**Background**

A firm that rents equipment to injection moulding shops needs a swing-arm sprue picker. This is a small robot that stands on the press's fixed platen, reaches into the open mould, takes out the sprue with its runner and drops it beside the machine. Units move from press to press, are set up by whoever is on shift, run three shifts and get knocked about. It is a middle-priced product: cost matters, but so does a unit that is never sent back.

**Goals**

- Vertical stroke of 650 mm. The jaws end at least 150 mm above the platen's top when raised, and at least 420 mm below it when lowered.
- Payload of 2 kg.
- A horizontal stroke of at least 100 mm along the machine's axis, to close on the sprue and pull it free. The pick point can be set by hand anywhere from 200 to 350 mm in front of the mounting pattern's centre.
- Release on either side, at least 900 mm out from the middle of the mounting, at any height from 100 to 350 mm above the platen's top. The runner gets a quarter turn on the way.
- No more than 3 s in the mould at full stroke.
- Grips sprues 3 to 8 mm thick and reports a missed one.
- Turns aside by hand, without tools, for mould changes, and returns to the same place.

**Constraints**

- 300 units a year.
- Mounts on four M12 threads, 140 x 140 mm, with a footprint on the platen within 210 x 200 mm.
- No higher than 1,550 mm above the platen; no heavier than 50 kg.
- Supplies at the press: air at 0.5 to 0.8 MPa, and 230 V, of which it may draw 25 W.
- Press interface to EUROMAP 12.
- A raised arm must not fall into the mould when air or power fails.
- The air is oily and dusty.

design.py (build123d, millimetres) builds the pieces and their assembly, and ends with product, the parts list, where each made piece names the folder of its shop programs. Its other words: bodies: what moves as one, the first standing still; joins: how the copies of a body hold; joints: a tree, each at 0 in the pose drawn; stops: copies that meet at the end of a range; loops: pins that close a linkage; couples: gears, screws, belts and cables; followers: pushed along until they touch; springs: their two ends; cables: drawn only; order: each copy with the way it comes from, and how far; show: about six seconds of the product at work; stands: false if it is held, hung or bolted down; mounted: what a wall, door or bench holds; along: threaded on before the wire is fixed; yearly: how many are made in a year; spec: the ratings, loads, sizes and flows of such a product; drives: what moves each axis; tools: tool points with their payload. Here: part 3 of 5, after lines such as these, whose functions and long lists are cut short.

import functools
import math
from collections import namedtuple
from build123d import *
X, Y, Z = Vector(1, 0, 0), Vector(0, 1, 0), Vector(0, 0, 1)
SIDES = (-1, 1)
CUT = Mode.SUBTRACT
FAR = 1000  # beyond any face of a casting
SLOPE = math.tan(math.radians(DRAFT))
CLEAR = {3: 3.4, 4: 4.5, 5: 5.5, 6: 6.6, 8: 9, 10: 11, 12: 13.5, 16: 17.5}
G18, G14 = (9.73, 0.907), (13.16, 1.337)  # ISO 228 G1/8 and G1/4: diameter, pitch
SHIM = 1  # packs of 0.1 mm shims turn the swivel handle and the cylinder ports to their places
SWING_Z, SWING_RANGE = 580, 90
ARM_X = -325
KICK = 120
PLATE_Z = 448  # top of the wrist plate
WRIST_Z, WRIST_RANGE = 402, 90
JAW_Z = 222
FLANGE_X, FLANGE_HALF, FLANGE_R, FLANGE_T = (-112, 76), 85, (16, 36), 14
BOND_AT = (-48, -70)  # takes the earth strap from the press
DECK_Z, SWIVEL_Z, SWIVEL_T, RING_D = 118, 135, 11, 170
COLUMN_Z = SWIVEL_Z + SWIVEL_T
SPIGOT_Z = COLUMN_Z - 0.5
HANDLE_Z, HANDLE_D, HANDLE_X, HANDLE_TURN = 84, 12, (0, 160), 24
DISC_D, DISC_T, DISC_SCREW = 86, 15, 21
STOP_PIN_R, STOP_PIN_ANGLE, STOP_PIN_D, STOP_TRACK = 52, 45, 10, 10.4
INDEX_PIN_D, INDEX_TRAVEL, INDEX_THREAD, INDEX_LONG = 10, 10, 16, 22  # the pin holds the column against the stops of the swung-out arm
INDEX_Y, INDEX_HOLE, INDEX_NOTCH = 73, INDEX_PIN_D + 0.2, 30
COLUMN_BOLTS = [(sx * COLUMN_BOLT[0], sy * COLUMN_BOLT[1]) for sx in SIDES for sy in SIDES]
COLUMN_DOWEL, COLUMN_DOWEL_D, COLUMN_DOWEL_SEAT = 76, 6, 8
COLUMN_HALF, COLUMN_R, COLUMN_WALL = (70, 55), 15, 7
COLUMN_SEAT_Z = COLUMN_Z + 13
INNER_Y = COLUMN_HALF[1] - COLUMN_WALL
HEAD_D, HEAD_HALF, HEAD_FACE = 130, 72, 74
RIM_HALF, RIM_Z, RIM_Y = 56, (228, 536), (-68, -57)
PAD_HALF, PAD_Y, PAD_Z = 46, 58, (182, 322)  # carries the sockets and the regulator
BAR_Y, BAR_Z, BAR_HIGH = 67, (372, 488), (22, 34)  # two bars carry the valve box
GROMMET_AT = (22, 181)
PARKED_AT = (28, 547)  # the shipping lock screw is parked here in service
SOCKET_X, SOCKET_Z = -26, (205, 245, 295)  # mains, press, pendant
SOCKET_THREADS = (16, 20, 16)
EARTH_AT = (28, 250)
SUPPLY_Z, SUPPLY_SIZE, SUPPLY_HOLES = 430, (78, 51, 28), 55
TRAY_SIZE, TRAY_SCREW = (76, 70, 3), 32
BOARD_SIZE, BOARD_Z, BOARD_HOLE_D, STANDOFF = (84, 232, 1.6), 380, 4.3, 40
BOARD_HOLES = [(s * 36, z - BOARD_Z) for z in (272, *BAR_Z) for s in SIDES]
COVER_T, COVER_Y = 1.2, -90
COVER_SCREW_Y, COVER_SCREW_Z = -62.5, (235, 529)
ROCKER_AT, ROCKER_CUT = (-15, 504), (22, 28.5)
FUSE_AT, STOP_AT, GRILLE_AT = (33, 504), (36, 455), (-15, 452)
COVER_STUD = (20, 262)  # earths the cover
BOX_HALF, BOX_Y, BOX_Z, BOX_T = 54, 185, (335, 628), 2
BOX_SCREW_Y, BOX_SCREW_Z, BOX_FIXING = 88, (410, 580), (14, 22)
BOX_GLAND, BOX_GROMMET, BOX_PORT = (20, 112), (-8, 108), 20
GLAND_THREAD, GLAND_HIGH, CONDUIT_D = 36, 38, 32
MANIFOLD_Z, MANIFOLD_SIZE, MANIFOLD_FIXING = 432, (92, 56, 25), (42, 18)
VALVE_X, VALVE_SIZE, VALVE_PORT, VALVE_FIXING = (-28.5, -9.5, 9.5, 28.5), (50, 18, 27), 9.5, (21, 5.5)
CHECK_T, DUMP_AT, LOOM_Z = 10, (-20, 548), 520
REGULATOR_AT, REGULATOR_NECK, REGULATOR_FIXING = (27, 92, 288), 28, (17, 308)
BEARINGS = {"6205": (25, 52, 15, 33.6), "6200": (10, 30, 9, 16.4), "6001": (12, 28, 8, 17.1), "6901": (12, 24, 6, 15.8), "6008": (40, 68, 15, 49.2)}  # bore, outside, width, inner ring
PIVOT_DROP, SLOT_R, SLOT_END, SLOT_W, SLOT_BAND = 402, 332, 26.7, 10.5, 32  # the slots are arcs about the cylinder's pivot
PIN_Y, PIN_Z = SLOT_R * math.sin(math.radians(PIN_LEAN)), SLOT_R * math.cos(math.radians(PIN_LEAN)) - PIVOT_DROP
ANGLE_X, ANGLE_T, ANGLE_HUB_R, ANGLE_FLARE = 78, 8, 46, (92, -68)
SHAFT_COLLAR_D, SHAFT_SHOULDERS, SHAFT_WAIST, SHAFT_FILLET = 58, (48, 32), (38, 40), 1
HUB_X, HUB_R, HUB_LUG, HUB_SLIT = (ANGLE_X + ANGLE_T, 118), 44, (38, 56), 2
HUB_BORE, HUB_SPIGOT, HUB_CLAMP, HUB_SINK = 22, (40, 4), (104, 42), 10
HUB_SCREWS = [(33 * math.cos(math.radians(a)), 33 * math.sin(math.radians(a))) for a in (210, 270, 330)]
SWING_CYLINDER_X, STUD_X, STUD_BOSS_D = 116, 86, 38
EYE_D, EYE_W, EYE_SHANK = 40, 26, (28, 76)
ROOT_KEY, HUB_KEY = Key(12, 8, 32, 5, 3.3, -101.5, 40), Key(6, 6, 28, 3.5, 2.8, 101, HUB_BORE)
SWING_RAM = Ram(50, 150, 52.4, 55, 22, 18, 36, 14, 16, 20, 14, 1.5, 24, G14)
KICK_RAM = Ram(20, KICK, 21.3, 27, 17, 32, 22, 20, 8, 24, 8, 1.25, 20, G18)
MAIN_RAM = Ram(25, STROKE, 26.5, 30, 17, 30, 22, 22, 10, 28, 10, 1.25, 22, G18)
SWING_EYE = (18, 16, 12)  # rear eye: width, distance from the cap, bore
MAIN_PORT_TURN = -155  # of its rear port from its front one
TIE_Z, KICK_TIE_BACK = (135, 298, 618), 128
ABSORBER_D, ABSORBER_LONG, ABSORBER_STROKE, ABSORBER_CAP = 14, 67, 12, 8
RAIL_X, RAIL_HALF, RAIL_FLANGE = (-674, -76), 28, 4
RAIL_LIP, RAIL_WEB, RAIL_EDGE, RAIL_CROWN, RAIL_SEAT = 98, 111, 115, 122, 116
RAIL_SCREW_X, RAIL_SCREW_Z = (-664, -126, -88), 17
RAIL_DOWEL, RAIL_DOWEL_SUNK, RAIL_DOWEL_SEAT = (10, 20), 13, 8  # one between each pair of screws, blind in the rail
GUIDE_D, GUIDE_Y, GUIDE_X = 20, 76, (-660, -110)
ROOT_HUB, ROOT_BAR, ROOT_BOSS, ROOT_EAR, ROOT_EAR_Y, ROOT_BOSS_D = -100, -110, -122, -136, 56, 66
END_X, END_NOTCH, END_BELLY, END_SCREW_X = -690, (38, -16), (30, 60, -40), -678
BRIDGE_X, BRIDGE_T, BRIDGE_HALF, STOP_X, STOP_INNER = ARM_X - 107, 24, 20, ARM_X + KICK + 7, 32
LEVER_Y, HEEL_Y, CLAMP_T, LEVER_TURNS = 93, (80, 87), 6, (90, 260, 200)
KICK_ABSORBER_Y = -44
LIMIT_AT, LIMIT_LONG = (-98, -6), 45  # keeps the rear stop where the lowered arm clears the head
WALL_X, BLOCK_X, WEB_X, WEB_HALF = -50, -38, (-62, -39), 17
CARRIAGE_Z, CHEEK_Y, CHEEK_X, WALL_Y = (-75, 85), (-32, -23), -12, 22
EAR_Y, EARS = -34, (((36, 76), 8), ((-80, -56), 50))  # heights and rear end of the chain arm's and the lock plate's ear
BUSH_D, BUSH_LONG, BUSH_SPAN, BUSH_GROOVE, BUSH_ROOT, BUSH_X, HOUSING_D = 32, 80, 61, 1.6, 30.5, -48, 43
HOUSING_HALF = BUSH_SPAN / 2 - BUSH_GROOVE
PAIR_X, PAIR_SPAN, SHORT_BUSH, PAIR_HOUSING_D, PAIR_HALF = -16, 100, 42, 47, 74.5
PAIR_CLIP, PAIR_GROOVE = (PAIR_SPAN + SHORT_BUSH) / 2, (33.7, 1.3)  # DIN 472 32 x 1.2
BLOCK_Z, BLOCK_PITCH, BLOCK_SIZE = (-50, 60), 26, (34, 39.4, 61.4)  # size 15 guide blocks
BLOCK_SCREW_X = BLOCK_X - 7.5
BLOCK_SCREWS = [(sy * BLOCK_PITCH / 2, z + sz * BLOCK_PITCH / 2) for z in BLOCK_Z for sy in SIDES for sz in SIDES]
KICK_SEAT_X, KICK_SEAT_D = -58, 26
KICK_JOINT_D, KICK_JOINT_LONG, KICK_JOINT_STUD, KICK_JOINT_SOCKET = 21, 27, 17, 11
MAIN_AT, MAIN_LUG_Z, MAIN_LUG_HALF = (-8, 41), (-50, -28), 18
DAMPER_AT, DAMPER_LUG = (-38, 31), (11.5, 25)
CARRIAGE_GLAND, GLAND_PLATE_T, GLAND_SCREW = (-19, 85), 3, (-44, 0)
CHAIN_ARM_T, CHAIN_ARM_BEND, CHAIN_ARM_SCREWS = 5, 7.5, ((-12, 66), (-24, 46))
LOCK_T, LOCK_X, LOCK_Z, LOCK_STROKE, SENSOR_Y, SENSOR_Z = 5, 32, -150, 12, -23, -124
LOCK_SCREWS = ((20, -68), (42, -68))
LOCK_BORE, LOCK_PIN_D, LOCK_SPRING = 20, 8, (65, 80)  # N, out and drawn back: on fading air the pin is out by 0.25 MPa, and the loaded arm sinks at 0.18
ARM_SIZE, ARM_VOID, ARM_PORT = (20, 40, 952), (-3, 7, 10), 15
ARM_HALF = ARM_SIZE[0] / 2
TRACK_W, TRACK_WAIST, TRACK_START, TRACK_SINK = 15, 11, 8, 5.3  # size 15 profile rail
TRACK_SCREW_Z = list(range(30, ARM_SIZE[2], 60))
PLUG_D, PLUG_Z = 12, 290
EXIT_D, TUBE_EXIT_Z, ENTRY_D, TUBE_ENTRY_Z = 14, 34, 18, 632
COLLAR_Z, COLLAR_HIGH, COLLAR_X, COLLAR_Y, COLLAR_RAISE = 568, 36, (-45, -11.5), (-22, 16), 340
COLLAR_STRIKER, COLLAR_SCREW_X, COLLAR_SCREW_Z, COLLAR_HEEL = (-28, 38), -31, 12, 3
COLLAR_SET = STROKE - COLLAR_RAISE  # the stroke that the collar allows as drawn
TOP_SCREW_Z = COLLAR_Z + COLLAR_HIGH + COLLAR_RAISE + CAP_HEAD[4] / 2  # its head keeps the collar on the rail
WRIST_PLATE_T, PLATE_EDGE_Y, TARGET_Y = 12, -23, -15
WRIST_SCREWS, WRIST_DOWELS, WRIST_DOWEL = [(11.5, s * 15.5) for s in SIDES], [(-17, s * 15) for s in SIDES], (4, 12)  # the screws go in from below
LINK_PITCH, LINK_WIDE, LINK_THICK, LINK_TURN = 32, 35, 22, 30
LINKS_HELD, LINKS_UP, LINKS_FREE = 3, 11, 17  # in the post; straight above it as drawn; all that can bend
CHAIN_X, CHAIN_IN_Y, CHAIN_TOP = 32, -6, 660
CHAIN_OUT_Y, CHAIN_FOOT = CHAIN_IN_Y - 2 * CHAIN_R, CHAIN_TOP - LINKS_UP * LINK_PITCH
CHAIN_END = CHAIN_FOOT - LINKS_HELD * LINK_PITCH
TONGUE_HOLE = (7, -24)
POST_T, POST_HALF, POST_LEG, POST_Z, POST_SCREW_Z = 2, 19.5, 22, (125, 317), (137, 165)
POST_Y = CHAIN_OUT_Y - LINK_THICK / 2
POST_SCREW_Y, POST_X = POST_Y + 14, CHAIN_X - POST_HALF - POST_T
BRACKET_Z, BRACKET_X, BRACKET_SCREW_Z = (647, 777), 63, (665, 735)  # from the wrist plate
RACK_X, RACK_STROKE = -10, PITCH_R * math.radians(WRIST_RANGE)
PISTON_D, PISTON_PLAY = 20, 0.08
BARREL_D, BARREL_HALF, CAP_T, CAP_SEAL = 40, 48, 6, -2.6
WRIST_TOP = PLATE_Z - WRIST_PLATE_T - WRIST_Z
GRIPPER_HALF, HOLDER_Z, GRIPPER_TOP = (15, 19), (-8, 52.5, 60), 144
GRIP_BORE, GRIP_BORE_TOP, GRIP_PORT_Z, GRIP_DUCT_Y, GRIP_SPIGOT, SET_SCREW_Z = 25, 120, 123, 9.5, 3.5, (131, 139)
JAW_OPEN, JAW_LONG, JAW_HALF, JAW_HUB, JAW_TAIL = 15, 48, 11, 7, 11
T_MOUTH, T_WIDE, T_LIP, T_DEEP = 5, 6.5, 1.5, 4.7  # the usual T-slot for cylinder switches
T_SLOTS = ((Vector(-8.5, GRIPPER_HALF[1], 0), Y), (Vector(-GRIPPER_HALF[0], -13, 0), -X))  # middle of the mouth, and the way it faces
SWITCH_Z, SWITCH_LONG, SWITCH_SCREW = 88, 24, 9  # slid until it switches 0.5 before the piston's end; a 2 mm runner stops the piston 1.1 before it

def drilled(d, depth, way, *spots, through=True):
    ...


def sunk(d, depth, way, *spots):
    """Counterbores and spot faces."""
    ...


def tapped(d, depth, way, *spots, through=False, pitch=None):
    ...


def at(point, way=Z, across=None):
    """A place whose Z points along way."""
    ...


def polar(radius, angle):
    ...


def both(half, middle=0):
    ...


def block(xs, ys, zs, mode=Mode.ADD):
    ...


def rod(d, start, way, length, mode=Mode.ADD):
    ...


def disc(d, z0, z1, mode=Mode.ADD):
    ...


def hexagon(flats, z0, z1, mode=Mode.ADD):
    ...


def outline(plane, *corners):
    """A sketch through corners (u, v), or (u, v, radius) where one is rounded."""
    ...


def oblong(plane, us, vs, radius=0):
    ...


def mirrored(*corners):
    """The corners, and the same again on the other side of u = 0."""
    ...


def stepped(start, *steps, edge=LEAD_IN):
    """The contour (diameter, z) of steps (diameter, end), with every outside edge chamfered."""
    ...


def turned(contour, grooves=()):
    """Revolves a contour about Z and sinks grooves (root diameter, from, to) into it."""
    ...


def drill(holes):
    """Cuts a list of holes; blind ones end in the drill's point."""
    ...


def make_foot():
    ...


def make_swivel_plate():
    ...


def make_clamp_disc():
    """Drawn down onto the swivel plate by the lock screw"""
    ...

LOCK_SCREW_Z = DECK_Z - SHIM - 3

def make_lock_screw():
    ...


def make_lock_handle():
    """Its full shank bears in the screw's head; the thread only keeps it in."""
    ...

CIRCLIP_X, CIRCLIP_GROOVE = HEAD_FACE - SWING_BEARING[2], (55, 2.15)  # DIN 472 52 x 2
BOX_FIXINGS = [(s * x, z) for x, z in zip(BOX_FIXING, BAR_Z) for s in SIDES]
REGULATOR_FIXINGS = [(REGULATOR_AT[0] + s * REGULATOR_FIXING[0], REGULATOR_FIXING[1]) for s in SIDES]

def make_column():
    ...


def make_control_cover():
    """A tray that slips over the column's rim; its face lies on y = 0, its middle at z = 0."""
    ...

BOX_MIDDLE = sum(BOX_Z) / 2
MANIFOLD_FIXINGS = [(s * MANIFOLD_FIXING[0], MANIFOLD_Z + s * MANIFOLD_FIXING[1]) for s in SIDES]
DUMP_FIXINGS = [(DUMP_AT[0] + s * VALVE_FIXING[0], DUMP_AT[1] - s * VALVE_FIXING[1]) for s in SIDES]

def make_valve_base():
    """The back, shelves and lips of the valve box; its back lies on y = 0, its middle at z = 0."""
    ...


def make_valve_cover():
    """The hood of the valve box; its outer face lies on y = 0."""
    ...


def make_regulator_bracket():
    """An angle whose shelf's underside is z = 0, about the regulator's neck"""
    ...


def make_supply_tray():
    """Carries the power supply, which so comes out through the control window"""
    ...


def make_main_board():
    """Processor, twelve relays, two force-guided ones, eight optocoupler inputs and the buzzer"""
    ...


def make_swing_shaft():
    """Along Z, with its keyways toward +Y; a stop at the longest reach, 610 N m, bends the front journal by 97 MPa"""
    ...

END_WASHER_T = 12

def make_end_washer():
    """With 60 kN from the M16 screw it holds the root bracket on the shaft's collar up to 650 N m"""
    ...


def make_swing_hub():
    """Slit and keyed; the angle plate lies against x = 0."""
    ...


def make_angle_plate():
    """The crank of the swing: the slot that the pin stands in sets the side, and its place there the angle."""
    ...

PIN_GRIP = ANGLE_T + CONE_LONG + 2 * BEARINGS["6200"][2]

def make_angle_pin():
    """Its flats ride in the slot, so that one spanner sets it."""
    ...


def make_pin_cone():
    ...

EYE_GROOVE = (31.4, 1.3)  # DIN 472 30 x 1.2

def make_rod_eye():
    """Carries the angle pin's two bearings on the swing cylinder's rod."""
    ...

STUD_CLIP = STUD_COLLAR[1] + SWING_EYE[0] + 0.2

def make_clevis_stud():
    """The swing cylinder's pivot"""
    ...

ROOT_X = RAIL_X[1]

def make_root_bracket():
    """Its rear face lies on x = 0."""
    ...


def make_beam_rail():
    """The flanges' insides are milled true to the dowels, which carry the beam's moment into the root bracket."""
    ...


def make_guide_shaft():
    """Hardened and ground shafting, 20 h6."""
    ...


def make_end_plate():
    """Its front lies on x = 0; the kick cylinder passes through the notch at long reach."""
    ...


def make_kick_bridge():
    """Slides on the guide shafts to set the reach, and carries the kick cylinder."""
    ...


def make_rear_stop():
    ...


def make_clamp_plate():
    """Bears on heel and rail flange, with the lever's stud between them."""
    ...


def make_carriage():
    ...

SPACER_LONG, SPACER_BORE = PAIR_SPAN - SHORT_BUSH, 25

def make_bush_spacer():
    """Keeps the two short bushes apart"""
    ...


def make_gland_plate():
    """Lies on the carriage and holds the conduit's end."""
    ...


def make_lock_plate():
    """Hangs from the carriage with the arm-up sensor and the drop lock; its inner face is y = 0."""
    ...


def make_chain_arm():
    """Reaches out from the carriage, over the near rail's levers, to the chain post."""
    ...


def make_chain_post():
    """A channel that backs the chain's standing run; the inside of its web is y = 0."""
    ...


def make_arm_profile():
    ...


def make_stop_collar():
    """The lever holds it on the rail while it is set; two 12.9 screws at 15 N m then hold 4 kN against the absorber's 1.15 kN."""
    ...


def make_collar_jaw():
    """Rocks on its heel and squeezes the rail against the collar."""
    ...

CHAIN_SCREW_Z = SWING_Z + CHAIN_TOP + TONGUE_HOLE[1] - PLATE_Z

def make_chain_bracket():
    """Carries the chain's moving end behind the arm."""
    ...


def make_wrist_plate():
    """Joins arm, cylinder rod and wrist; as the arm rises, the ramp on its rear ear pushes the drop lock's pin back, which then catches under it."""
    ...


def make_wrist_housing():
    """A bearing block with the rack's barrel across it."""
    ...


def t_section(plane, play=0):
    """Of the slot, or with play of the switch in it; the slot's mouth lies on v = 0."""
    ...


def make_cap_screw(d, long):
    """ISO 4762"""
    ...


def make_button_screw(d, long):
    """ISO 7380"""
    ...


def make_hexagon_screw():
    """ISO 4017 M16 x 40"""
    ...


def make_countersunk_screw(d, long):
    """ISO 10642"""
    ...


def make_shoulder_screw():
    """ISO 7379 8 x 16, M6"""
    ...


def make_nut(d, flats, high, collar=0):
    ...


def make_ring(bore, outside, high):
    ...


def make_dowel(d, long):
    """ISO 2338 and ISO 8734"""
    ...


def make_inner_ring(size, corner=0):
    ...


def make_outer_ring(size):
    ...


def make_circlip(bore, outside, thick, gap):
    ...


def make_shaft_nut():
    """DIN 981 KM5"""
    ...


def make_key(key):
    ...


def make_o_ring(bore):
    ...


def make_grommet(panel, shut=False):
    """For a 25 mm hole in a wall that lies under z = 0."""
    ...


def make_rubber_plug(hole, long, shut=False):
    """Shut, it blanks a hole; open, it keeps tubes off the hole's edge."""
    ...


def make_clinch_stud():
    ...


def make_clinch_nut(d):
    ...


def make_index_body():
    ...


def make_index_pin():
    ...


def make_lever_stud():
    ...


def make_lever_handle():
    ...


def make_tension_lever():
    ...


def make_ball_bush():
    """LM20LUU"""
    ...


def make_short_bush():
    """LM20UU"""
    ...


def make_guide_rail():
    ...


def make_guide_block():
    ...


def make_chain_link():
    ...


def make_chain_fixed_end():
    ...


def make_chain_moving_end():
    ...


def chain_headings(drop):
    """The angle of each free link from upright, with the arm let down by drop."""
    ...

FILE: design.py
# ---------------------------------------------------------------- Bought pneumatics

def ram_long(ram):
    return 2 * ram.cap + ram.piston + ram.stroke


def ram_ports(ram, turn=0):
    """The places of the front and the rear port, in a cylinder whose shoulder is z = 0 and whose rod points to +Z."""
    seat = ram.cap_d / 2 - 1
    return [at((seat, 0, -ram.cap / 2), X, Z), Rot(0, 0, turn) * at((seat, 0, ram.cap / 2 - ram_long(ram)), X, Z)]


def make_cylinder(ram, eye=None, turn=0):
    end = -ram_long(ram)
    with BuildPart() as body:
        turned(stepped(end, (ram.cap_d, end + ram.cap), (ram.tube, -ram.cap), (ram.cap_d, 0), (ram.nose, ram.nose_long)))
        if eye:
            wide, behind, bore = eye
            extrude(outline(Plane.XZ, *mirrored((bore, end - behind - bore, bore - 0.5), (bore, end))), wide / 2, both=True)
            rod(bore, (0, -wide, end - behind), Y, 2 * wide, CUT)
        disc(ram.bore, end + ram.cap, -ram.cap, CUT)
        disc(ram.rod + 0.1, -ram.cap, ram.nose_long, CUT)
        with Locations(*ram_ports(ram, turn)):
            Cylinder(ram.port[0] / 2, 12, mode=CUT)
            Box(ram.cap, ram.cap_d, 2, align=(Align.CENTER, Align.CENTER, Align.MIN), mode=CUT)
    return body.part


def make_piston_rod(ram):
    with BuildPart() as piston:
        turned(stepped(ram.cap - ram_long(ram) + 0.05, (ram.bore - 0.1, -ram.cap - ram.stroke - 0.05), (ram.rod, ram.neck), (ram.thread, ram.neck + ram.thread_long)))
    return piston.part


def make_absorber_body():
    """Its plunger's tip is z = 0 when pressed home."""
    with BuildPart() as body:
        turned(stepped(-ABSORBER_CAP - ABSORBER_LONG, (ABSORBER_D, -ABSORBER_CAP)))
        disc(4.1, -ABSORBER_CAP - 10, 0, CUT)
        disc(8.1, -ABSORBER_CAP - 14 - ABSORBER_STROKE, -ABSORBER_CAP - 10, CUT)
    return body.part


def make_absorber_plunger():
    with BuildPart() as plunger:
        turned(stepped(-ABSORBER_CAP - 14 - ABSORBER_STROKE, (8, -ABSORBER_CAP - 10 - ABSORBER_STROKE), (4, -ABSORBER_CAP), (11.5, 0)))
    return plunger.part


FLOAT_LONG = 68


def make_floating_joint():
    with BuildPart() as joint:
        turned(stepped(-WRIST_PLATE_T, (MAIN_RAM.thread, 14), (26, 42), (15, FLOAT_LONG)))
        hexagon(17, 0, 6)
        hexagon(17, FLOAT_LONG - 20, FLOAT_LONG)
        disc(MAIN_RAM.thread, FLOAT_LONG - 18, FLOAT_LONG, CUT)
    return joint.part


def make_kick_joint():
    """Its ball lets the kick rod stand 0.5 mm and 5 degrees off the carriage's line."""
    with BuildPart() as joint:
        turned(stepped(-KICK_JOINT_STUD, (KICK_RAM.thread, 0), (KICK_JOINT_D, 17), (12, KICK_JOINT_LONG)))
        block(both(FAR), both(KICK_JOINT_D / 2 - 1), both(FAR), Mode.INTERSECT)
        hexagon(13, KICK_JOINT_LONG - 7, KICK_JOINT_LONG)
        disc(KICK_RAM.thread, KICK_JOINT_LONG - KICK_JOINT_SOCKET, KICK_JOINT_LONG, CUT)
    return joint.part


LOCK_PORT = (-15, 0, -14)


def make_lock_cylinder():
    with BuildPart() as body:
        extrude(oblong(Plane.XY, both(-LOCK_PORT[0]), both(12.5), 3), -38)
        disc(16, 0, 10)
        disc(LOCK_BORE, -32, -4, CUT)
        disc(LOCK_PIN_D + 0.06, -38, 10, CUT)
        rod(5, LOCK_PORT, X, 4.2, CUT)
    return body.part


def make_lock_pin():
    """Drawn out, as its spring leaves it without air; the knob pulls it back by hand."""
    with BuildPart() as pin:
        turned(stepped(-62, (24, -53), (12, -47), (LOCK_PIN_D, LOCK_STROKE - 32), (LOCK_BORE - 0.1, -4), (LOCK_PIN_D, PLATE_EDGE_Y - EAR_Y + LOCK_T), edge=1))
    return pin.part


def make_fitting(thread, tube):
    """A straight push-in fitting; its mouth is 13 + tube high."""
    with BuildPart() as fitting:
        turned(stepped(-6, (thread, 0), (tube + 5.8, tube + 10.5), (tube + 4, tube + 13), edge=0.3))
        hexagon(13 if tube < 8 else 14, 0, 5)
        disc(tube, 2, tube + 13, CUT)
        disc(tube - 1.5, -6, 2, CUT)
    return fitting.part


def make_branch_fitting():
    """G1/8 to a 6 mm and a 4 mm tube side by side."""
    with BuildPart() as fitting:
        disc(G18[0], -6, 9)
        hexagon(13, 0, 5)
        extrude(oblong(Plane.XY.offset(7), both(9), both(5.5), 5), 16)
        for x, tube in ((-4, 6), (4.5, 4)):
            rod(tube, (x, 0, 10), Z, 13, CUT)
        disc(6, -6, 11, CUT)
    return fitting.part


ELBOWS = {4: (4, 8, 10.5, 12, 18.5), 6: (6, 13, 13, 12, 22), 8: (7, 14, 15, 15.5, 23.5)}  # thread length, flats, body, height, reach


def make_elbow(thread, tube, needle=False):
    """A push-in elbow whose tube leaves along +X; with a needle it is a speed controller."""
    long, flats, body, high, reach = ELBOWS[tube]
    with BuildPart() as elbow:
        disc(thread, -long, 0)
        hexagon(max(flats, math.ceil(thread)), 0, 4)
        disc(body, 4, high + body / 2)
        rod(body - 1, (0, 0, high), X, reach)
        if needle:
            turned(stepped(high, (8, high + 10), (4, high + 14), (7, high + 18)) if tube > 4 else stepped(high, (6, high + 9)))
        rod(tube, (5, 0, high), X, reach, CUT)
        rod(tube / 2, (0, 0, high), X, 5, CUT)
        disc(0.6 * tube, -long, high + tube / 2, CUT)
    return elbow.part


def make_silencer():
    with BuildPart() as silencer:
        disc(G18[0], -6, 0)
        hexagon(13, 0, 4)
        turned([(11, 4), (8, 16)])
    return silencer.part


MANIFOLD_PORTS = [(x, -1) for x in (-20, 20)] + [(x, 1) for x in (-19, 19)]  # two exhausts below; supply and lock line above
MANIFOLD_HOLES = [
    *drilled(CLEAR[4], MANIFOLD_SIZE[2], Z, *((-x, z - MANIFOLD_Z, 0) for x, z in MANIFOLD_FIXINGS)),
    *tapped(3, 9, -Z, *((x - s * VALVE_FIXING[1], s * VALVE_FIXING[0], MANIFOLD_SIZE[2]) for x in VALVE_X for s in SIDES)),
    *(h for x, s in MANIFOLD_PORTS for h in tapped(G18[0], 7, Y * -s, (x, s * MANIFOLD_SIZE[1] / 2, 10), pitch=G18[1])),
]


def make_manifold():
    """Four stations along X; the valves lie along Y on its top."""
    wide, long, high = MANIFOLD_SIZE
    with BuildPart() as manifold:
        block(both(wide / 2), both(long / 2), (0, high))
        drill(MANIFOLD_HOLES)
    return manifold.part


def make_valve(coils, outlets=SIDES):
    """The spool lies along X, with a coil toward each of coils and its ports on top."""
    long, wide, high = VALVE_SIZE
    with BuildPart() as valve:
        extrude(oblong(Plane.YZ, both(wide / 2), (0, high), 1), long / 2, both=True)
        for side in SIDES:
            block((0, side * (long / 2 + (10 if side in coils else 4))), both(wide / 2 - 0.5), (1, high - 1))
        for side in coils:
            block((side * (long / 2 + 10), side * (long / 2 + 34)), both(wide / 2 - 0.2), (0.5, high))
            block((side * (long / 2 + 14), side * (long / 2 + 30)), both(6), (high, high + 10))
        drill(sunk(G18[0], 8, -Z, *((s * VALVE_PORT, 0, high) for s in outlets)) + drilled(3.3, high, Z, *((s * VALVE_FIXING[0], s * VALVE_FIXING[1], 0) for s in SIDES)))
    return valve.part


def make_check_plate():
    """Two pilot check valves under a valve: they shut both its lines until one of them is fed."""
    long, wide, _ = VALVE_SIZE
    with BuildPart() as plate:
        extrude(oblong(Plane.XY, both(long / 2 + 3), both(wide / 2), 1), CHECK_T)
        rod(5, (-long / 2 - 6, 0, CHECK_T / 2), X, long + 12)  # buttons that let the trapped air out for service
        drill(drilled(3.3, CHECK_T, Z, *((s * VALVE_FIXING[0], s * VALVE_FIXING[1], 0) for s in SIDES)))
    return plate.part


def make_reducer_plate():
    """A preset pressure reducer under the kick's valve; its spring housing points down."""
    long, wide, _ = VALVE_SIZE
    with BuildPart() as plate:
        extrude(oblong(Plane.XY, both(long / 2 + 3), both(wide / 2), 1), CHECK_T)
        rod(8, (-long / 2, 0, CHECK_T / 2), -X, 22)
        drill(drilled(3.3, CHECK_T, Z, *((s * VALVE_FIXING[0], s * VALVE_FIXING[1], 0) for s in SIDES)))
    return plate.part


def make_shut_off_valve():
    """The stage at its side fills the manifold through a needle, and opens fully at half the supply's pressure."""
    long, wide, high = VALVE_SIZE
    with BuildPart() as valve:
        add(make_valve([1]))
        block(both(long / 2 - 10), (1 - wide / 2, -wide / 2 - 16), (0, high))
        rod(7, (0, -wide / 2 - 8, high), Z, 9)
    return valve.part


LOCK_VALVE_TOP, LOCK_VALVE_PLUG = 35, (19, 0, 31)


def make_lock_valve():
    """Screws into the manifold's supply gallery; its push-in outlet and its coil's plug point up."""
    with BuildPart() as valve:
        turned(stepped(-6, (G18[0], 0), (10, LOCK_VALVE_TOP), edge=0.1))
        hexagon(14, 0, 5)
        extrude(oblong(Plane.XY.offset(7), (-7, 28), both(7), 1), 19)
        block(both(6, LOCK_VALVE_PLUG[0]), both(5), (7, LOCK_VALVE_PLUG[2]))
        disc(4, LOCK_VALVE_TOP - 14, LOCK_VALVE_TOP, CUT)
    return valve.part


REGULATOR_PORT_Z = -20

def make_regulator():
    """Knob, neck, square body with its gauge, and filter bowl; the bracket lies on z = 0."""
    with BuildPart() as regulator:
        extrude(oblong(Plane.XY, both(20), both(20), 4), -40)
        turned([(8, -104), (8, -96), (20, -96), (30, -86), (32, -40), (REGULATOR_NECK, -40), (REGULATOR_NECK, 12), (25, 12), (24, 36)])
        rod(28, (0, 0, REGULATOR_PORT_Z), Y, 27)
        for side in SIDES:
            rod(G14[0], (side * 20, 0, REGULATOR_PORT_Z), X * -side, 9, CUT)
    return regulator.part


def make_conduit_gland():
    with BuildPart() as gland:
        turned(stepped(-11, (GLAND_THREAD, 0), (42, GLAND_HIGH), edge=1))
        disc(28, -11, GLAND_HIGH, CUT)
        disc(CONDUIT_D + 0.5, 12, GLAND_HIGH, CUT)
    return gland.part


def make_tube_tie(ram):
    """Holds the rear port's tube, toward +X, to its cylinder."""
    r = ram.tube / 2
    with BuildPart() as tie:
        with BuildSketch():
            for grow, mode in ((1, Mode.ADD), (0, CUT)):
                Circle(r + grow, mode=mode)
                with Locations((r, 0)):
                    SlotCenterToCenter(7, 6.4 + 2 * grow, mode=mode)
        extrude(amount=2.4, both=True)
    return tie.part


# ---------------------------------------------------------------- Bought electrics

def make_reed_switch():
    with BuildPart() as switch:
        block((SWING_RAM.tube / 2, SWING_RAM.tube / 2 + 8), both(5), both(13))
    return switch.part


def make_switch_band():
    """Straps a reed switch to the swing cylinder."""
    r = SWING_RAM.tube / 2
    with BuildPart() as band:
        with BuildSketch():
            for grow, mode in ((0.5, Mode.ADD), (0, CUT)):
                Circle(r + grow, mode=mode)
                Rectangle(r + 8 + grow, 10 + 2 * grow, align=(Align.MIN, Align.CENTER), mode=mode)
        extrude(amount=4, both=True)
    return band.part


def make_up_sensor():
    with BuildPart() as sensor:
        turned(stepped(-42, (13, -32), (12, 0)))
    return sensor.part


SPRUE_SENSOR_HOLES = tapped(3, T_DEEP - 0.2, -Y, (0, 0, SWITCH_SCREW), through=True)


def make_sprue_sensor():
    """Its screw bears on the slot's floor and lifts it against the lips."""
    with BuildPart() as sensor:
        extrude(t_section(Plane.XY, 0.1), SWITCH_LONG / 2, both=True)
        drill(SPRUE_SENSOR_HOLES)
    return sensor.part


POWER_SUPPLY_HOLES = tapped(3, 4.5, Z, *((x, 0, 0) for x in both(SUPPLY_HOLES / 2)))


def make_power_supply():
    long, wide, high = SUPPLY_SIZE
    with BuildPart() as supply:
        block((-long / 2, long / 2 - 14), both(wide / 2), (0, high))
        block(both(long / 2), both(wide / 2), (0, 1.5))
        block((long / 2 - 14, long / 2 - 2), both(20), (0, 15))
        with Locations((long / 2 - 8, 0, 19)):
            with GridLocations(1, 7.62, 1, 6):
                Box(12, 1.5, 8)
        with Locations((-7, 0, high)):
            with GridLocations(8, 8, 6, 4):
                Cylinder(2.5, 2, mode=CUT)
        drill(POWER_SUPPLY_HOLES)
    return supply.part


def make_standoff(d, flats, long):
    with BuildPart() as standoff:
        disc(d, -8, 0)
        with BuildSketch():
            RegularPolygon(flats / 2, 6, major_radius=False, rotation=30)
        extrude(amount=long)
        disc(d, long - 8, long, CUT)
    return standoff.part


def make_switch_housing():
    wide, long = ROCKER_CUT
    with BuildPart() as housing:
        extrude(oblong(Plane.XY, both(15.5), both(12.5), 1), 2.2)
        block(both(long / 2 - 0.15), both(wide / 2 - 0.15), (-17, 0))
        extrude(outline(Plane.XZ, *mirrored((long / 2 - 0.2, -COVER_T), (long / 2 + 0.5, -COVER_T - 0.1), (long / 2 + 0.5, -3), (long / 2 - 0.2, -11))), 5, both=True)
        block(both(13.1), both(10.15), (-5.6, 3), CUT)
        with Locations(*((x, s * 5.5, -21.5) for x in (0, 10) for s in SIDES)):
            Box(0.8, 6.3, 9)
    return housing.part


def make_switch_rocker():
    with BuildPart() as rocker:
        extrude(outline(Plane.XZ, (-12.4, -2.7), (13, 0.9), (12, 6), (0, 2.5), (-12.9, 2.5)), 10.12, both=True)
    return rocker.part


def make_stop_button():
    with BuildPart() as button:
        turned([(14, -28), (14, -15), (16, -15), (16, 0), (19, 0), (19, 3), (12, 3), (12, 6), (22, 6), (22, 10), (16, 12)])
    return button.part


def make_fuse_holder():
    with BuildPart() as holder:
        turned(stepped(-30, (10, -12), (12, 0), (14, 4)))
        block(both(4), both(0.6), (3, 4), CUT)
    return holder.part


def make_socket():
    """An M12 panel socket, fitted from the front by M16 x 1.5."""
    with BuildPart() as socket:
        disc(16, -10, 0)
        hexagon(19, 0, 4)
        disc(15, 4, 13)
        disc(12, 5, 13, CUT)
        disc(8, 5, 12)
    return socket.part


def make_press_socket():
    """An M23 panel socket, fitted from the front by M20 x 1.5; its cable ends in the EUROMAP 12 plug."""
    with BuildPart() as socket:
        disc(SOCKET_THREADS[1], -10, 0)
        hexagon(24, 0, 5)
        disc(23, 5, 22)
        disc(19, 12, 22, CUT)
    return socket.part


def make_earth_lug():
    with BuildPart() as lug:
        disc(8, 0, 0.8)
        block((0, 9), both(2), (0, 0.8))
        rod(4.5, (8, 0, 2.3), X, 9)
        disc(4.3, 0, 0.8, CUT)
    return lug.part


# ---------------------------------------------------------------- Places

def seats(frame, way, *spots, across=None):
    return [frame * at(spot, way, across) for spot in spots]


def pairs(frame, axis, half, *spots, inward=False):
    """Places at half either side of each spot, facing away from it."""
    return [frame * at(Vector(spot) + axis * s * half, axis * (-s if inward else s)) for s in SIDES for spot in spots]


HOME, BEAM, ORIGIN = Location(), Pos(0, 0, SWING_Z), (0, 0, 0)
CARRIAGE, ARM, WRIST, GRIPPER = (Pos(ARM_X, 0, z) for z in (SWING_Z, PLATE_Z, WRIST_Z, JAW_Z))
BRIDGE, REAR_STOP = BEAM * Pos(BRIDGE_X, 0, 0), BEAM * Pos(STOP_X, 0, 0)
COLLAR = ARM * Pos(0, 0, COLLAR_Z + COLLAR_HIGH / 2)
INDEX = Pos(0, INDEX_Y, SWIVEL_Z + INDEX_LONG + 0.3)

ROCKER, FUSE, STOP = seats(HOME, -Y, *((x, COVER_Y, z) for x, z in (ROCKER_AT, FUSE_AT, STOP_AT)), across=Z)
TRAY = at((0, INNER_Y, SUPPLY_Z), -Y)
SUPPLY, BOARD = TRAY * Pos(0, 0, TRAY_SIZE[2]) * Rot(0, 0, 90), at((0, INNER_Y - STANDOFF, BOARD_Z), -Y)
EARTH, COVER_EARTH = at((EARTH_AT[0], INNER_Y, EARTH_AT[1]), -Y, Z), at((COVER_STUD[0], COVER_Y + COVER_T, COVER_STUD[1]), Y, -Z)
REGULATOR = Pos(*REGULATOR_AT)
REGULATOR_OUT = REGULATOR * at((-20, 0, REGULATOR_PORT_Z), -X, Z)
MANIFOLD, DUMP = at((0, BAR_Y + BOX_T, MANIFOLD_Z), Y, -X), at((DUMP_AT[0], BAR_Y + BOX_T, DUMP_AT[1]), Y)
MANIFOLD_SEATS = [MANIFOLD * at((x, s * MANIFOLD_SIZE[1] / 2, 10), Y * s) for x, s in MANIFOLD_PORTS]
STATIONS = [MANIFOLD * Pos(x, 0, MANIFOLD_SIZE[2]) * Rot(0, 0, 90) for x in VALVE_X]
REDUCER, CHECK_PLATES = STATIONS[2], STATIONS[:2] + STATIONS[3:]
KICK_VALVE = REDUCER * Pos(0, 0, CHECK_T)
MAIN_VALVE, GRIP_VALVE, SWING_VALVE = HOLDING_VALVES = [plate * Pos(0, 0, CHECK_T) for plate in CHECK_PLATES]
LOCK_VALVE = MANIFOLD_SEATS[2] * Rot(0, 0, 180)
BOX_TOP, CONDUIT_END = Pos(*BOX_GLAND, BOX_Z[1]), CARRIAGE * Pos(*CARRIAGE_GLAND, CARRIAGE_Z[1] + GLAND_PLATE_T)


def outlets(valve, sides=SIDES):
    return seats(valve, Z, *((s * VALVE_PORT, 0, VALVE_SIZE[2]) for s in sides), across=Y)


def valve_fixings(*valves):
    return [valve * Pos(s * VALVE_FIXING[0], s * VALVE_FIXING[1], VALVE_SIZE[2]) for valve in valves for s in SIDES]


PIVOT, CRANK_PIN = Vector(SWING_CYLINDER_X, 0, SWING_Z - PIVOT_DROP), Vector(SWING_CYLINDER_X, PIN_Y, SWING_Z + PIN_Z)
THRUST = (CRANK_PIN - PIVOT).normalized()
SWING_CYLINDER = at(PIVOT + THRUST * (SWING_EYE[1] + ram_long(SWING_RAM)), THRUST, THRUST.cross(X))
KICK_CYLINDER = BRIDGE * at((-BRIDGE_T / 2, 0, 0), X, Z)
MAIN_CYLINDER = CARRIAGE * at((*MAIN_AT, MAIN_LUG_Z[1]), -Z)
EYE, STUD = at(CRANK_PIN, THRUST), at((STUD_X, 0, PIVOT.Z), X)
CRANK = BEAM * at((ANGLE_X, PIN_Y, PIN_Z), X, THRUST.cross(X))
REEDS = [SWING_CYLINDER * Pos(0, 0, -z) * Rot(0, 0, -50) * Rot(flip, 0, 0) for z, flip in zip(both(SWING_RAM.stroke / 2 - 6, ram_long(SWING_RAM) / 2), (180, 0))]


def throttles(cylinder, ram, turns, port_turn=0):
    return [cylinder * port * Rot(0, 0, turn) for port, turn in zip(ram_ports(ram, port_turn), turns)]


SWING_THROTTLES = throttles(SWING_CYLINDER, SWING_RAM, (180, 0))
KICK_THROTTLES = throttles(KICK_CYLINDER, KICK_RAM, (90, 0))
MAIN_THROTTLES = throttles(MAIN_CYLINDER, MAIN_RAM, (180, 0), MAIN_PORT_TURN)
TIES = [CARRIAGE * Pos(*MAIN_AT, z) * Rot(0, 0, -MAIN_PORT_TURN) for z in TIE_Z]
KICK_TIE = KICK_CYLINDER * Pos(0, 0, -KICK_TIE_BACK)

# Front, rear, up and down; the rear and the down absorber are drawn free
ABSORBERS = [
    CARRIAGE * at((WEB_X[0], KICK_ABSORBER_Y, 0), X),
    CARRIAGE * at((WEB_X[1] + KICK, KICK_ABSORBER_Y, 0), -X),
    ARM * at((*DAMPER_AT, 0), -Z),
    ARM * Pos(*DAMPER_AT, COLLAR_Z - COLLAR_SET),
]
PLUNGERS_OUT = (0, ABSORBER_STROKE, 0, ABSORBER_STROKE)
ABSORBER_NUTS = [
    BRIDGE * at((-BRIDGE_T / 2, KICK_ABSORBER_Y, 0), -X),
    REAR_STOP * at((BRIDGE_T / 2, KICK_ABSORBER_Y, 0), X),
    CARRIAGE * at((*DAMPER_AT, CARRIAGE_Z[0]), -Z),
    CARRIAGE * Pos(*DAMPER_AT, CARRIAGE_Z[1] + GLAND_PLATE_T),
]
CLAMPS = [frame * Pos(0, s * LEVER_Y, RAIL_HALF) for frame, s in ((BRIDGE, -1), (BRIDGE, 1), (REAR_STOP, -1))]
LEVERS = [clamp * Pos(0, 0, CLAMP_T) * Rot(0, 0, turn) for clamp, turn in zip(CLAMPS, LEVER_TURNS)]
TENSION_LEVER, *COLLAR_SCREWS = seats(COLLAR, -Y, *((COLLAR_SCREW_X, COLLAR_Y[0], z) for z in (0, *both(COLLAR_SCREW_Z))))
DROP_LOCK = CARRIAGE * at((LOCK_X, EAR_Y - LOCK_T, LOCK_Z), Y)
LOCK_ELBOW = DROP_LOCK * at(LOCK_PORT, -X, -Y)
UP_SENSOR = CARRIAGE * at((LOCK_X, SENSOR_Y, SENSOR_Z), Y)

POST = CARRIAGE * Pos(CHAIN_X, POST_Y, 0)
HEADINGS = [0] * LINKS_HELD + chain_headings(0) + [180]
LINKS = [CARRIAGE * Pos(CHAIN_X, CHAIN_OUT_Y, CHAIN_END)]
for heading, following in zip(HEADINGS, HEADINGS[1:]):
    LINKS.append(LINKS[-1] * Pos(0, 0, LINK_PITCH) * Rot(heading - following, 0, 0))
CHAIN_FIXINGS = [
    *seats(POST, -Y, *((x, -POST_T, CHAIN_END + TONGUE_HOLE[1]) for x in both(TONGUE_HOLE[0]))),
    *seats(ARM, -Y, *((x, CHAIN_IN_Y - LINK_THICK / 2 - POST_T, CHAIN_SCREW_Z) for x in both(TONGUE_HOLE[0], CHAIN_X))),
]
POST_FIXINGS = seats(CARRIAGE, -X, *((POST_X - CHAIN_ARM_T, POST_SCREW_Y, z) for z in POST_SCREW_Z))

WRIST_CAPS = pairs(WRIST, Y, BARREL_HALF, (RACK_X, 0, 0))
WRIST_THROTTLES = [cap * Pos(0, 0, CAP_T) * Rot(0, 0, 180) for cap in WRIST_CAPS]
RACK = WRIST * at((RACK_X, RACK_STROKE / 2, 0), -Y)
GRIP_ELBOW = GRIPPER * at((0, GRIPPER_HALF[1], GRIP_PORT_Z), Y, -X)
SPRUE_SENSOR = GRIPPER * Pos(T_SLOTS[0][0] + Z * SWITCH_Z)
JAWS = [GRIPPER * Rot(0, 0, turn) * Rot(-JAW_OPEN, 0, 0) for turn in (0, 180)]

if __name__ == "__main__":
    cap_screw, button_screw, nut, dowel = (functools.cache(make) for make in (make_cap_screw, make_button_screw, make_nut, make_dowel))
    throttle, small_elbow, fitting, o_ring, link = make_elbow(G18[0], 6, needle=True), make_elbow(5, 4), make_fitting(G18[0], 6), make_o_ring(PISTON_D), make_chain_link()
    assembly = Compound(children=[
        HOME * make_foot(),  # Foot-1
        Pos(*BOND_AT, FLANGE_T) * cap_screw(8, 12),  # Bonding screw-1
        Pos(*polar(STOP_PIN_R, STOP_PIN_ANGLE), SWIVEL_Z - 10) * dowel(STOP_PIN_D, 20),  # Stop pin-1
        *[Pos(x, 0, SPIGOT_Z) * make_shoulder_screw() for x in both(DISC_SCREW)],  # Disc screw
        Pos(0, 0, COLUMN_Z) * make_clamp_disc(),  # Clamp disc-1
        Pos(0, 0, LOCK_SCREW_Z) * make_ring(17, 30, 3),  # Lock washer-1
        Pos(0, 0, DECK_Z - SHIM) * make_ring(17, 24, SHIM),  # Lock shim-1
        Pos(0, 0, LOCK_SCREW_Z) * make_lock_screw(),  # Lock screw-1
        at((HANDLE_X[0], 0, HANDLE_Z), -X) * make_lock_handle(),  # Lock handle-1
        Pos(0, 0, SWIVEL_Z) * make_swivel_plate(),  # Swivel plate-1
        INDEX * make_index_body(),  # Index body-1
        INDEX * make_index_pin(),  # Index pin-1
        Pos(0, INDEX_Y, COLUMN_Z) * nut(INDEX_THREAD, 24, 8),  # Index nut-1

        HOME * make_column(),  # Column-1
        *[Pos(x, 0, COLUMN_Z - 9) * dowel(COLUMN_DOWEL_D, 16) for x in both(COLUMN_DOWEL)],  # Column dowel
        *[Pos(x, y, COLUMN_SEAT_Z) * make_ring(10.5, 16, 1.5) for x, y in COLUMN_BOLTS],  # Column washer
        *[Pos(x, y, COLUMN_SEAT_Z + 1.5) * cap_screw(10, 25) for x, y in COLUMN_BOLTS],  # Column screw
        at((GROMMET_AT[0] * SLOPE - COLUMN_HALF[0], *GROMMET_AT), -X) * make_grommet(COLUMN_WALL, shut=True),  # Column grommet-1
        at((PARKED_AT[0], 0.5 - COLUMN_HALF[1], PARKED_AT[1]), -Y) * cap_screw(8, 40),  # Shipping screw-1
        Pos(0, COVER_Y, sum(RIM_Z) / 2) * make_control_cover(),  # Control cover-1
        *[place * button_screw(4, 8) for place in pairs(HOME, X, RIM_HALF + COVER_T, *((0, COVER_SCREW_Y, z) for z in COVER_SCREW_Z))],  # Cover screw
        ROCKER * make_switch_housing(),  # Mains switch-1
        ROCKER * make_switch_rocker(),  # Switch rocker-1
        FUSE * make_fuse_holder(),  # Fuse holder-1
        FUSE * at((0, 0, -COVER_T), -Z) * nut(12, 14, 2),  # Fuse nut-1
        STOP * make_stop_button(),  # Stop button-1
        STOP * at((0, 0, -COVER_T), -Z) * nut(16, 19, 2.5),  # Button nut-1
        SUPPLY * make_power_supply(),  # Power supply-1
        TRAY * make_supply_tray(),  # Supply tray-1
        *[TRAY * at((0, y, 0.09), -Z) * make_countersunk_screw(3, 6) for y in both(SUPPLY_HOLES / 2)],  # Supply screw
        *[TRAY * Pos(x, 0, TRAY_SIZE[2]) * button_screw(4, 10) for x in both(TRAY_SCREW)],  # Tray screw
        *[BOARD * Pos(x, y, -STANDOFF) * make_standoff(4, 7, STANDOFF) for x, y in BOARD_HOLES],  # Standoff
        BOARD * make_main_board(),  # Main board-1
        *[BOARD * Pos(x, y, BOARD_SIZE[2]) * button_screw(4, 8) for x, y in BOARD_HOLES],  # Board screw
        *[place * make_earth_lug() for place in (EARTH, COVER_EARTH)],  # Earth lug
        COVER_EARTH * Pos(0, 0, -COVER_T) * make_clinch_stud(),  # Earth stud-1
        *[place * Pos(0, 0, 0.8) * make_ring(4.3, 8, 0.5) for place in (EARTH, COVER_EARTH)],  # Earth washer
        COVER_EARTH * Pos(0, 0, 1.3) * nut(4, 7, 3.2),  # Earth nut-1
        EARTH * Pos(0, 0, 1.3) * button_screw(4, 8),  # Earth screw-1
        at((SOCKET_X, PAD_Y, SOCKET_Z[0]), Y) * make_socket(),  # Mains socket-1
        at((SOCKET_X, PAD_Y, SOCKET_Z[1]), Y) * make_press_socket(),  # Press socket-1
        at((SOCKET_X, PAD_Y, SOCKET_Z[2]), Y) * make_socket(),  # Signal socket-1

        REGULATOR * make_regulator_bracket(),  # Regulator bracket-1
        *[at((x, PAD_Y + BOX_T, z), Y) * cap_screw(4, 10) for x, z in REGULATOR_FIXINGS],  # Regulator screw
        REGULATOR * make_regulator(),  # Filter regulator-1
        REGULATOR * Pos(0, 0, BOX_T) * make_ring(REGULATOR_NECK, 36, 8),  # Regulator nut-1
        REGULATOR * at((20, 0, REGULATOR_PORT_Z), X) * make_fitting(G14[0], 8),  # Air inlet-1
        REGULATOR_OUT * make_elbow(G14[0], 8),  # Regulator elbow-1
        Pos(0, BAR_Y, BOX_MIDDLE) * make_valve_base(),  # Valve base-1
        *[at((x, BAR_Y, z), -Y) * make_clinch_nut(4) for x, z in MANIFOLD_FIXINGS],  # Manifold nut
        *[at((x, BAR_Y, z), -Y) * make_clinch_nut(3) for x, z in DUMP_FIXINGS],  # Shut-off nut
        *[place * make_clinch_nut(4) for place in pairs(HOME, X, BOX_HALF - BOX_T, *((0, BOX_SCREW_Y, z) for z in BOX_SCREW_Z), inward=True)],  # Hood nut
        *[at((x, BAR_Y + BOX_T, z), Y) * button_screw(5, 12) for x, z in BOX_FIXINGS],  # Box screw
        at((*BOX_GROMMET, BOX_Z[0]), -Z) * make_grommet(BOX_T),  # Box grommet-1
        MANIFOLD * make_manifold(),  # Manifold-1
        *[at((x, BAR_Y + BOX_T + MANIFOLD_SIZE[2], z), Y) * cap_screw(4, 30) for x, z in MANIFOLD_FIXINGS],  # Manifold screw
        *[place * make_silencer() for place in MANIFOLD_SEATS[:2]],  # Silencer
        MANIFOLD_SEATS[3] * make_fitting(G18[0], 8),  # Supply fitting-1
        LOCK_VALVE * make_lock_valve(),  # Lock valve-1
        *[place * make_check_plate() for place in CHECK_PLATES],  # Check plate
        REDUCER * make_reducer_plate(),  # Reducer plate-1
        *[place * make_valve(SIDES) for place in (MAIN_VALVE, SWING_VALVE)],  # Double valve
        KICK_VALVE * make_valve([1]),  # Single valve-1
        GRIP_VALVE * make_valve(SIDES, [1]),  # Grip valve-1
        *[place * cap_screw(3, 45) for place in valve_fixings(KICK_VALVE)],  # Valve screw
        *[place * cap_screw(3, 45) for place in valve_fixings(*HOLDING_VALVES)],  # Stack screw
        *[place * fitting for place in outlets(MAIN_VALVE) + outlets(KICK_VALVE)],  # Valve fitting
        outlets(GRIP_VALVE)[1] * make_fitting(G18[0], 4),  # Small fitting-1
        *[place * make_branch_fitting() for place in outlets(SWING_VALVE)],  # Branch fitting
        DUMP * make_shut_off_valve(),  # Shut-off valve-1
        *[place * cap_screw(3, 35) for place in valve_fixings(DUMP)],  # Shut-off screw
        *[place * make_elbow(G18[0], 8) for place in outlets(DUMP)],  # Shut-off elbow
        *[place * make_conduit_gland() for place in (BOX_TOP, CONDUIT_END)],  # Conduit gland
        *[place * at((0, 0, -t), -Z) * nut(GLAND_THREAD, 42, 6) for place, t in ((BOX_TOP, BOX_T), (CONDUIT_END, GLAND_PLATE_T))],  # Gland nut
        Pos(0, BOX_Y, BOX_MIDDLE) * make_valve_cover(),  # Valve cover-1
        *[place * button_screw(4, 6) for place in pairs(HOME, X, BOX_HALF + COVER_T, *((0, BOX_SCREW_Y, z) for z in BOX_SCREW_Z))],  # Hood screw

        BEAM * at((-HEAD_FACE, 0, 0), X) * make_outer_ring("6008"),  # Front bearing outer-1
        BEAM * at((-HEAD_FACE, 0, 0), X) * make_inner_ring("6008", SHAFT_FILLET),  # Front bearing inner-1
        BEAM * at((CIRCLIP_X, 0, 0), X) * make_outer_ring("6205"),  # Swing bearing outer-1
        BEAM * at((CIRCLIP_X, 0, 0), X) * make_inner_ring("6205"),  # Swing bearing inner-1
        BEAM * at((CIRCLIP_X, 0, 0), -X) * make_circlip(46, CIRCLIP_GROOVE[0], 2, 9),  # Head circlip-1
        BEAM * at(ORIGIN, X, -Y) * make_swing_shaft(),  # Swing shaft-1
        BEAM * at((HEAD_FACE, 0, 0), X) * make_shaft_nut(),  # Shaft nut-1
        BEAM * at((ROOT_KEY.x, 0, ROOT_KEY.sunk - ROOT_KEY.shaft / 2), -Z) * make_key(ROOT_KEY),  # Root key-1
        BEAM * at((HUB_KEY.x, 0, HUB_KEY.sunk - HUB_KEY.shaft / 2), -Z) * make_key(HUB_KEY),  # Hub key-1
        BEAM * Pos(HUB_X[0], 0, 0) * make_swing_hub(),  # Swing hub-1
        BEAM * at((HUB_CLAMP[0], 8 - HUB_LUG[0], HUB_CLAMP[1]), -Y) * cap_screw(8, 50),  # Hub clamp screw-1
        *[BEAM * at((HUB_X[1] - HUB_SINK, y, z), X) * cap_screw(8, 30) for y, z in HUB_SCREWS],  # Hub screw
        BEAM * Pos(ANGLE_X, 0, 0) * make_angle_plate(),  # Angle plate-1
        CRANK * make_angle_pin(),  # Angle pin-1
        CRANK * Pos(0, 0, ANGLE_T) * make_pin_cone(),  # Pin cone-1
        CRANK * Pos(0, 0, PIN_GRIP) * make_ring(10.1, 16, 1),  # Pin shim-1
        CRANK * Pos(0, 0, PIN_GRIP + 1) * nut(10, 16, 8.4, 3),  # Pin nut-1
        *[place * make_inner_ring("6200") for place in pairs(EYE, X, 0, ORIGIN)],  # Eye bearing inner
        *[place * make_outer_ring("6200") for place in pairs(EYE, X, 0, ORIGIN)],  # Eye bearing outer
        EYE * make_rod_eye(),  # Rod eye-1
        EYE * at((BEARINGS["6200"][2], 0, 0), X) * make_circlip(25.4, EYE_GROOVE[0], 1.2, 6),  # Eye circlip-1
        EYE * at((0, 0, -EYE_SHANK[1]), -Z) * nut(SWING_RAM.thread, 21, 7),  # Swing rod nut-1
        SWING_CYLINDER * make_cylinder(SWING_RAM, SWING_EYE),  # Swing cylinder-1
        SWING_CYLINDER * make_piston_rod(SWING_RAM),  # Swing rod-1
        *[place * make_elbow(G14[0], 6, needle=True) for place in SWING_THROTTLES],  # Swing throttle
        *[place * make_reed_switch() for place in REEDS],  # Reed switch
        *[place * make_switch_band() for place in REEDS],  # Switch band
        STUD * make_clevis_stud(),  # Clevis stud-1
        STUD * Pos(0, 0, STUD_CLIP) * make_circlip(9, 18.5, 1.1, 7.6),  # Stud clip-1

        BEAM * Pos(ROOT_X, 0, 0) * make_root_bracket(),  # Root bracket-1
        BEAM * at((ROOT_BOSS, 0, 0), -X) * make_end_washer(),  # End washer-1
        BEAM * at((ROOT_BOSS - END_WASHER_T, 0, 0), -X) * make_hexagon_screw(),  # Root screw-1
        *[BEAM * at((GUIDE_X[0], y, 0), -X) * make_guide_shaft() for y in both(GUIDE_Y)],  # Guide shaft
        BEAM * Pos(END_X, 0, 0) * make_end_plate(),  # End plate-1
        *[BEAM * at((END_SCREW_X, y, 0), -X) * cap_screw(8, 30) for y in both(GUIDE_Y)],  # Guide screw
        *[place * dowel(*RAIL_DOWEL) for place in pairs(BEAM, Y, RAIL_WEB - RAIL_DOWEL_SUNK, *((x, 0, 0) for x in RAIL_SCREW_X))],  # Rail dowel
        *[BEAM * Rot(turn, 0, 0) * Pos(RAIL_X[0], RAIL_WEB, 0) * make_beam_rail() for turn in (180, 0)],  # Beam rail
        *[place * button_screw(6, 16) for place in pairs(BEAM, Y, RAIL_SEAT, *((x, 0, z) for x in RAIL_SCREW_X for z in both(RAIL_SCREW_Z)))],  # Beam screw
        BRIDGE * make_kick_bridge(),  # Kick bridge-1
        REAR_STOP * make_rear_stop(),  # Rear stop-1
        REAR_STOP * at((BRIDGE_T / 2, *LIMIT_AT), X) * make_standoff(6, 10, LIMIT_LONG),  # Limit post-1
        *[place * make_clamp_plate() for place in CLAMPS],  # Clamp plate
        *[place * make_lever_stud() for place in LEVERS],  # Lever stud
        *[place * make_lever_handle() for place in LEVERS],  # Lever handle
        KICK_CYLINDER * make_cylinder(KICK_RAM),  # Kick cylinder-1
        KICK_CYLINDER * make_piston_rod(KICK_RAM),  # Kick rod-1
        *[place * make_ring(22.1, 30, SHIM) for place in (KICK_CYLINDER, MAIN_CYLINDER)],  # Nose shim
        CARRIAGE * at((KICK_SEAT_X, 0, 0), -X) * make_kick_joint(),  # Kick joint-1
        CARRIAGE * at((KICK_SEAT_X - KICK_JOINT_LONG, 0, 0), -X) * nut(KICK_RAM.thread, 13, 4),  # Kick rod nut-1
        *[place * throttle for place in KICK_THROTTLES],  # Kick throttle
        KICK_TIE * make_tube_tie(KICK_RAM),  # Kick tie-1
        *[place * make_absorber_body() for place in ABSORBERS],  # Absorber
        *[place * Pos(0, 0, out) * make_absorber_plunger() for place, out in zip(ABSORBERS, PLUNGERS_OUT)],  # Absorber plunger
        *[place * nut(ABSORBER_D, 21, 7) for place in ABSORBER_NUTS],  # Absorber nut

        CARRIAGE * make_carriage(),  # Carriage-1

        CARRIAGE * at((BUSH_X - BUSH_LONG / 2, -GUIDE_Y, 0), X) * make_ball_bush(),  # Ball bush-1
        *[place * make_circlip(BUSH_ROOT, 37.5, 1.5, 4) for place in pairs(CARRIAGE, X, HOUSING_HALF, (BUSH_X, -GUIDE_Y, 0))],  # Bush circlip
        *[place * make_short_bush() for place in pairs(CARRIAGE, X, SPACER_LONG / 2, (PAIR_X, GUIDE_Y, 0))],  # Short bush
        CARRIAGE * at((PAIR_X - SPACER_LONG / 2, GUIDE_Y, 0), X) * make_bush_spacer(),  # Bush spacer-1
        *[place * make_circlip(27.3, PAIR_GROOVE[0], 1.2, 6) for place in pairs(CARRIAGE, X, PAIR_CLIP, (PAIR_X, GUIDE_Y, 0))],  # Housing circlip
        *[CARRIAGE * Pos(-ARM_HALF, 0, z) * make_guide_block() for z in BLOCK_Z],  # Guide block
        *[CARRIAGE * at((BLOCK_SCREW_X, y, z), -X) * cap_screw(4, 12) for y, z in BLOCK_SCREWS],  # Block screw
        MAIN_CYLINDER * make_cylinder(MAIN_RAM, turn=MAIN_PORT_TURN),  # Main cylinder-1
        MAIN_CYLINDER * make_piston_rod(MAIN_RAM),  # Main rod-1
        *[place * throttle for place in MAIN_THROTTLES],  # Main throttle
        *[place * make_tube_tie(MAIN_RAM) for place in TIES],  # Tube tie
        CARRIAGE * Pos(0, 0, CARRIAGE_Z[1]) * make_gland_plate(),  # Gland plate-1
        CARRIAGE * Pos(*GLAND_SCREW, CARRIAGE_Z[1] + GLAND_PLATE_T) * cap_screw(5, 10),  # Gland screw-1
        CARRIAGE * Pos(0, EAR_Y, 0) * make_lock_plate(),  # Lock plate-1
        *[CARRIAGE * at((x, EAR_Y - LOCK_T, z), -Y) * cap_screw(6, 14) for x, z in LOCK_SCREWS],  # Lock plate screw
        DROP_LOCK * make_lock_cylinder(),  # Lock cylinder-1
        DROP_LOCK * make_lock_pin(),  # Lock pin-1
        DROP_LOCK * Pos(0, 0, LOCK_T) * nut(16, 22, 5),  # Lock cylinder nut-1
        LOCK_ELBOW * small_elbow,  # Lock elbow-1
        UP_SENSOR * make_up_sensor(),  # Arm-up sensor-1
        CARRIAGE * at((LOCK_X, EAR_Y - LOCK_T, SENSOR_Z), -Y) * nut(12, 17, 4),  # Sensor nut-1
        CARRIAGE * make_chain_arm(),  # Chain arm-1
        *[CARRIAGE * at((x, EAR_Y - CHAIN_ARM_T, z), -Y) * cap_screw(6, 14) for x, z in CHAIN_ARM_SCREWS],  # Chain arm screw
        POST * Pos(0, 0, POST_Z[0]) * make_chain_post(),  # Chain post-1
        *[place * button_screw(4, 12) for place in POST_FIXINGS],  # Post screw
        *[place * at((0, 0, -CHAIN_ARM_T - POST_T), -Z) * nut(4, 7, 3.2) for place in POST_FIXINGS],  # Post nut
        LINKS[0] * make_chain_fixed_end(),  # Chain fixed end-1
        *[place * link for place in LINKS[:-1]],  # Chain link
        LINKS[-1] * make_chain_moving_end(),  # Chain moving end-1
        *[place * button_screw(4, 8) for place in CHAIN_FIXINGS],  # Chain screw
        *[place * at((0, 0, -2 * POST_T), -Z) * nut(4, 7, 3.2) for place in CHAIN_FIXINGS],  # Chain nut

        ARM * make_arm_profile(),  # Arm profile-1
        ARM * Pos(-ARM_HALF, 0, TRACK_START) * make_guide_rail(),  # Guide rail-1
        *[ARM * at((TRACK_SINK - TRACK_W - ARM_HALF, 0, z), -X) * cap_screw(4, 16) for z in TRACK_SCREW_Z],  # Rail screw
        ARM * at((-ARM_HALF, ARM_PORT, TOP_SCREW_Z), -X) * cap_screw(4, 10),  # Top screw-1
        ARM * at((1, -ARM_SIZE[1] / 2, PLUG_Z), -Y) * make_rubber_plug(PLUG_D, 9, shut=True),  # Hole plug-1
        ARM * at((1, -ARM_SIZE[1] / 2, TUBE_EXIT_Z), -Y) * make_rubber_plug(EXIT_D, 10),  # Exit grommet-1
        ARM * at((ARM_HALF, 0, TUBE_ENTRY_Z), X) * make_rubber_plug(ENTRY_D, 3),  # Entry grommet-1
        COLLAR * make_stop_collar(),  # Stop collar-1
        COLLAR * make_collar_jaw(),  # Collar jaw-1
        *[place * cap_screw(6, 25) for place in COLLAR_SCREWS],  # Collar screw
        TENSION_LEVER * make_tension_lever(),  # Tension lever-1
        ARM * make_chain_bracket(),  # Chain bracket-1
        *[ARM * at((ARM_HALF + POST_T, ARM_PORT, z), X) * cap_screw(4, 10) for z in BRACKET_SCREW_Z],  # Bracket screw
        ARM * make_wrist_plate(),  # Wrist plate-1
        *[ARM * at((0, y, 5.5 - WRIST_PLATE_T), -Z) * cap_screw(5, 20) for y in both(ARM_PORT)],  # Arm screw
        ARM * Pos(LOCK_X, TARGET_Y, 0) * cap_screw(8, 10),  # Target screw-1
        ARM * Pos(*MAIN_AT, 0) * make_floating_joint(),  # Floating joint-1
        ARM * Pos(*MAIN_AT, FLOAT_LONG) * nut(MAIN_RAM.thread, 16, 5),  # Main rod nut-1

        WRIST * make_wrist_housing(),  # Wrist housing-1
        *[WRIST * Pos(x, y, WRIST_TOP - WRIST_DOWEL[1] / 2) * dowel(*WRIST_DOWEL) for x, y in WRIST_DOWELS],  # Wrist dowel
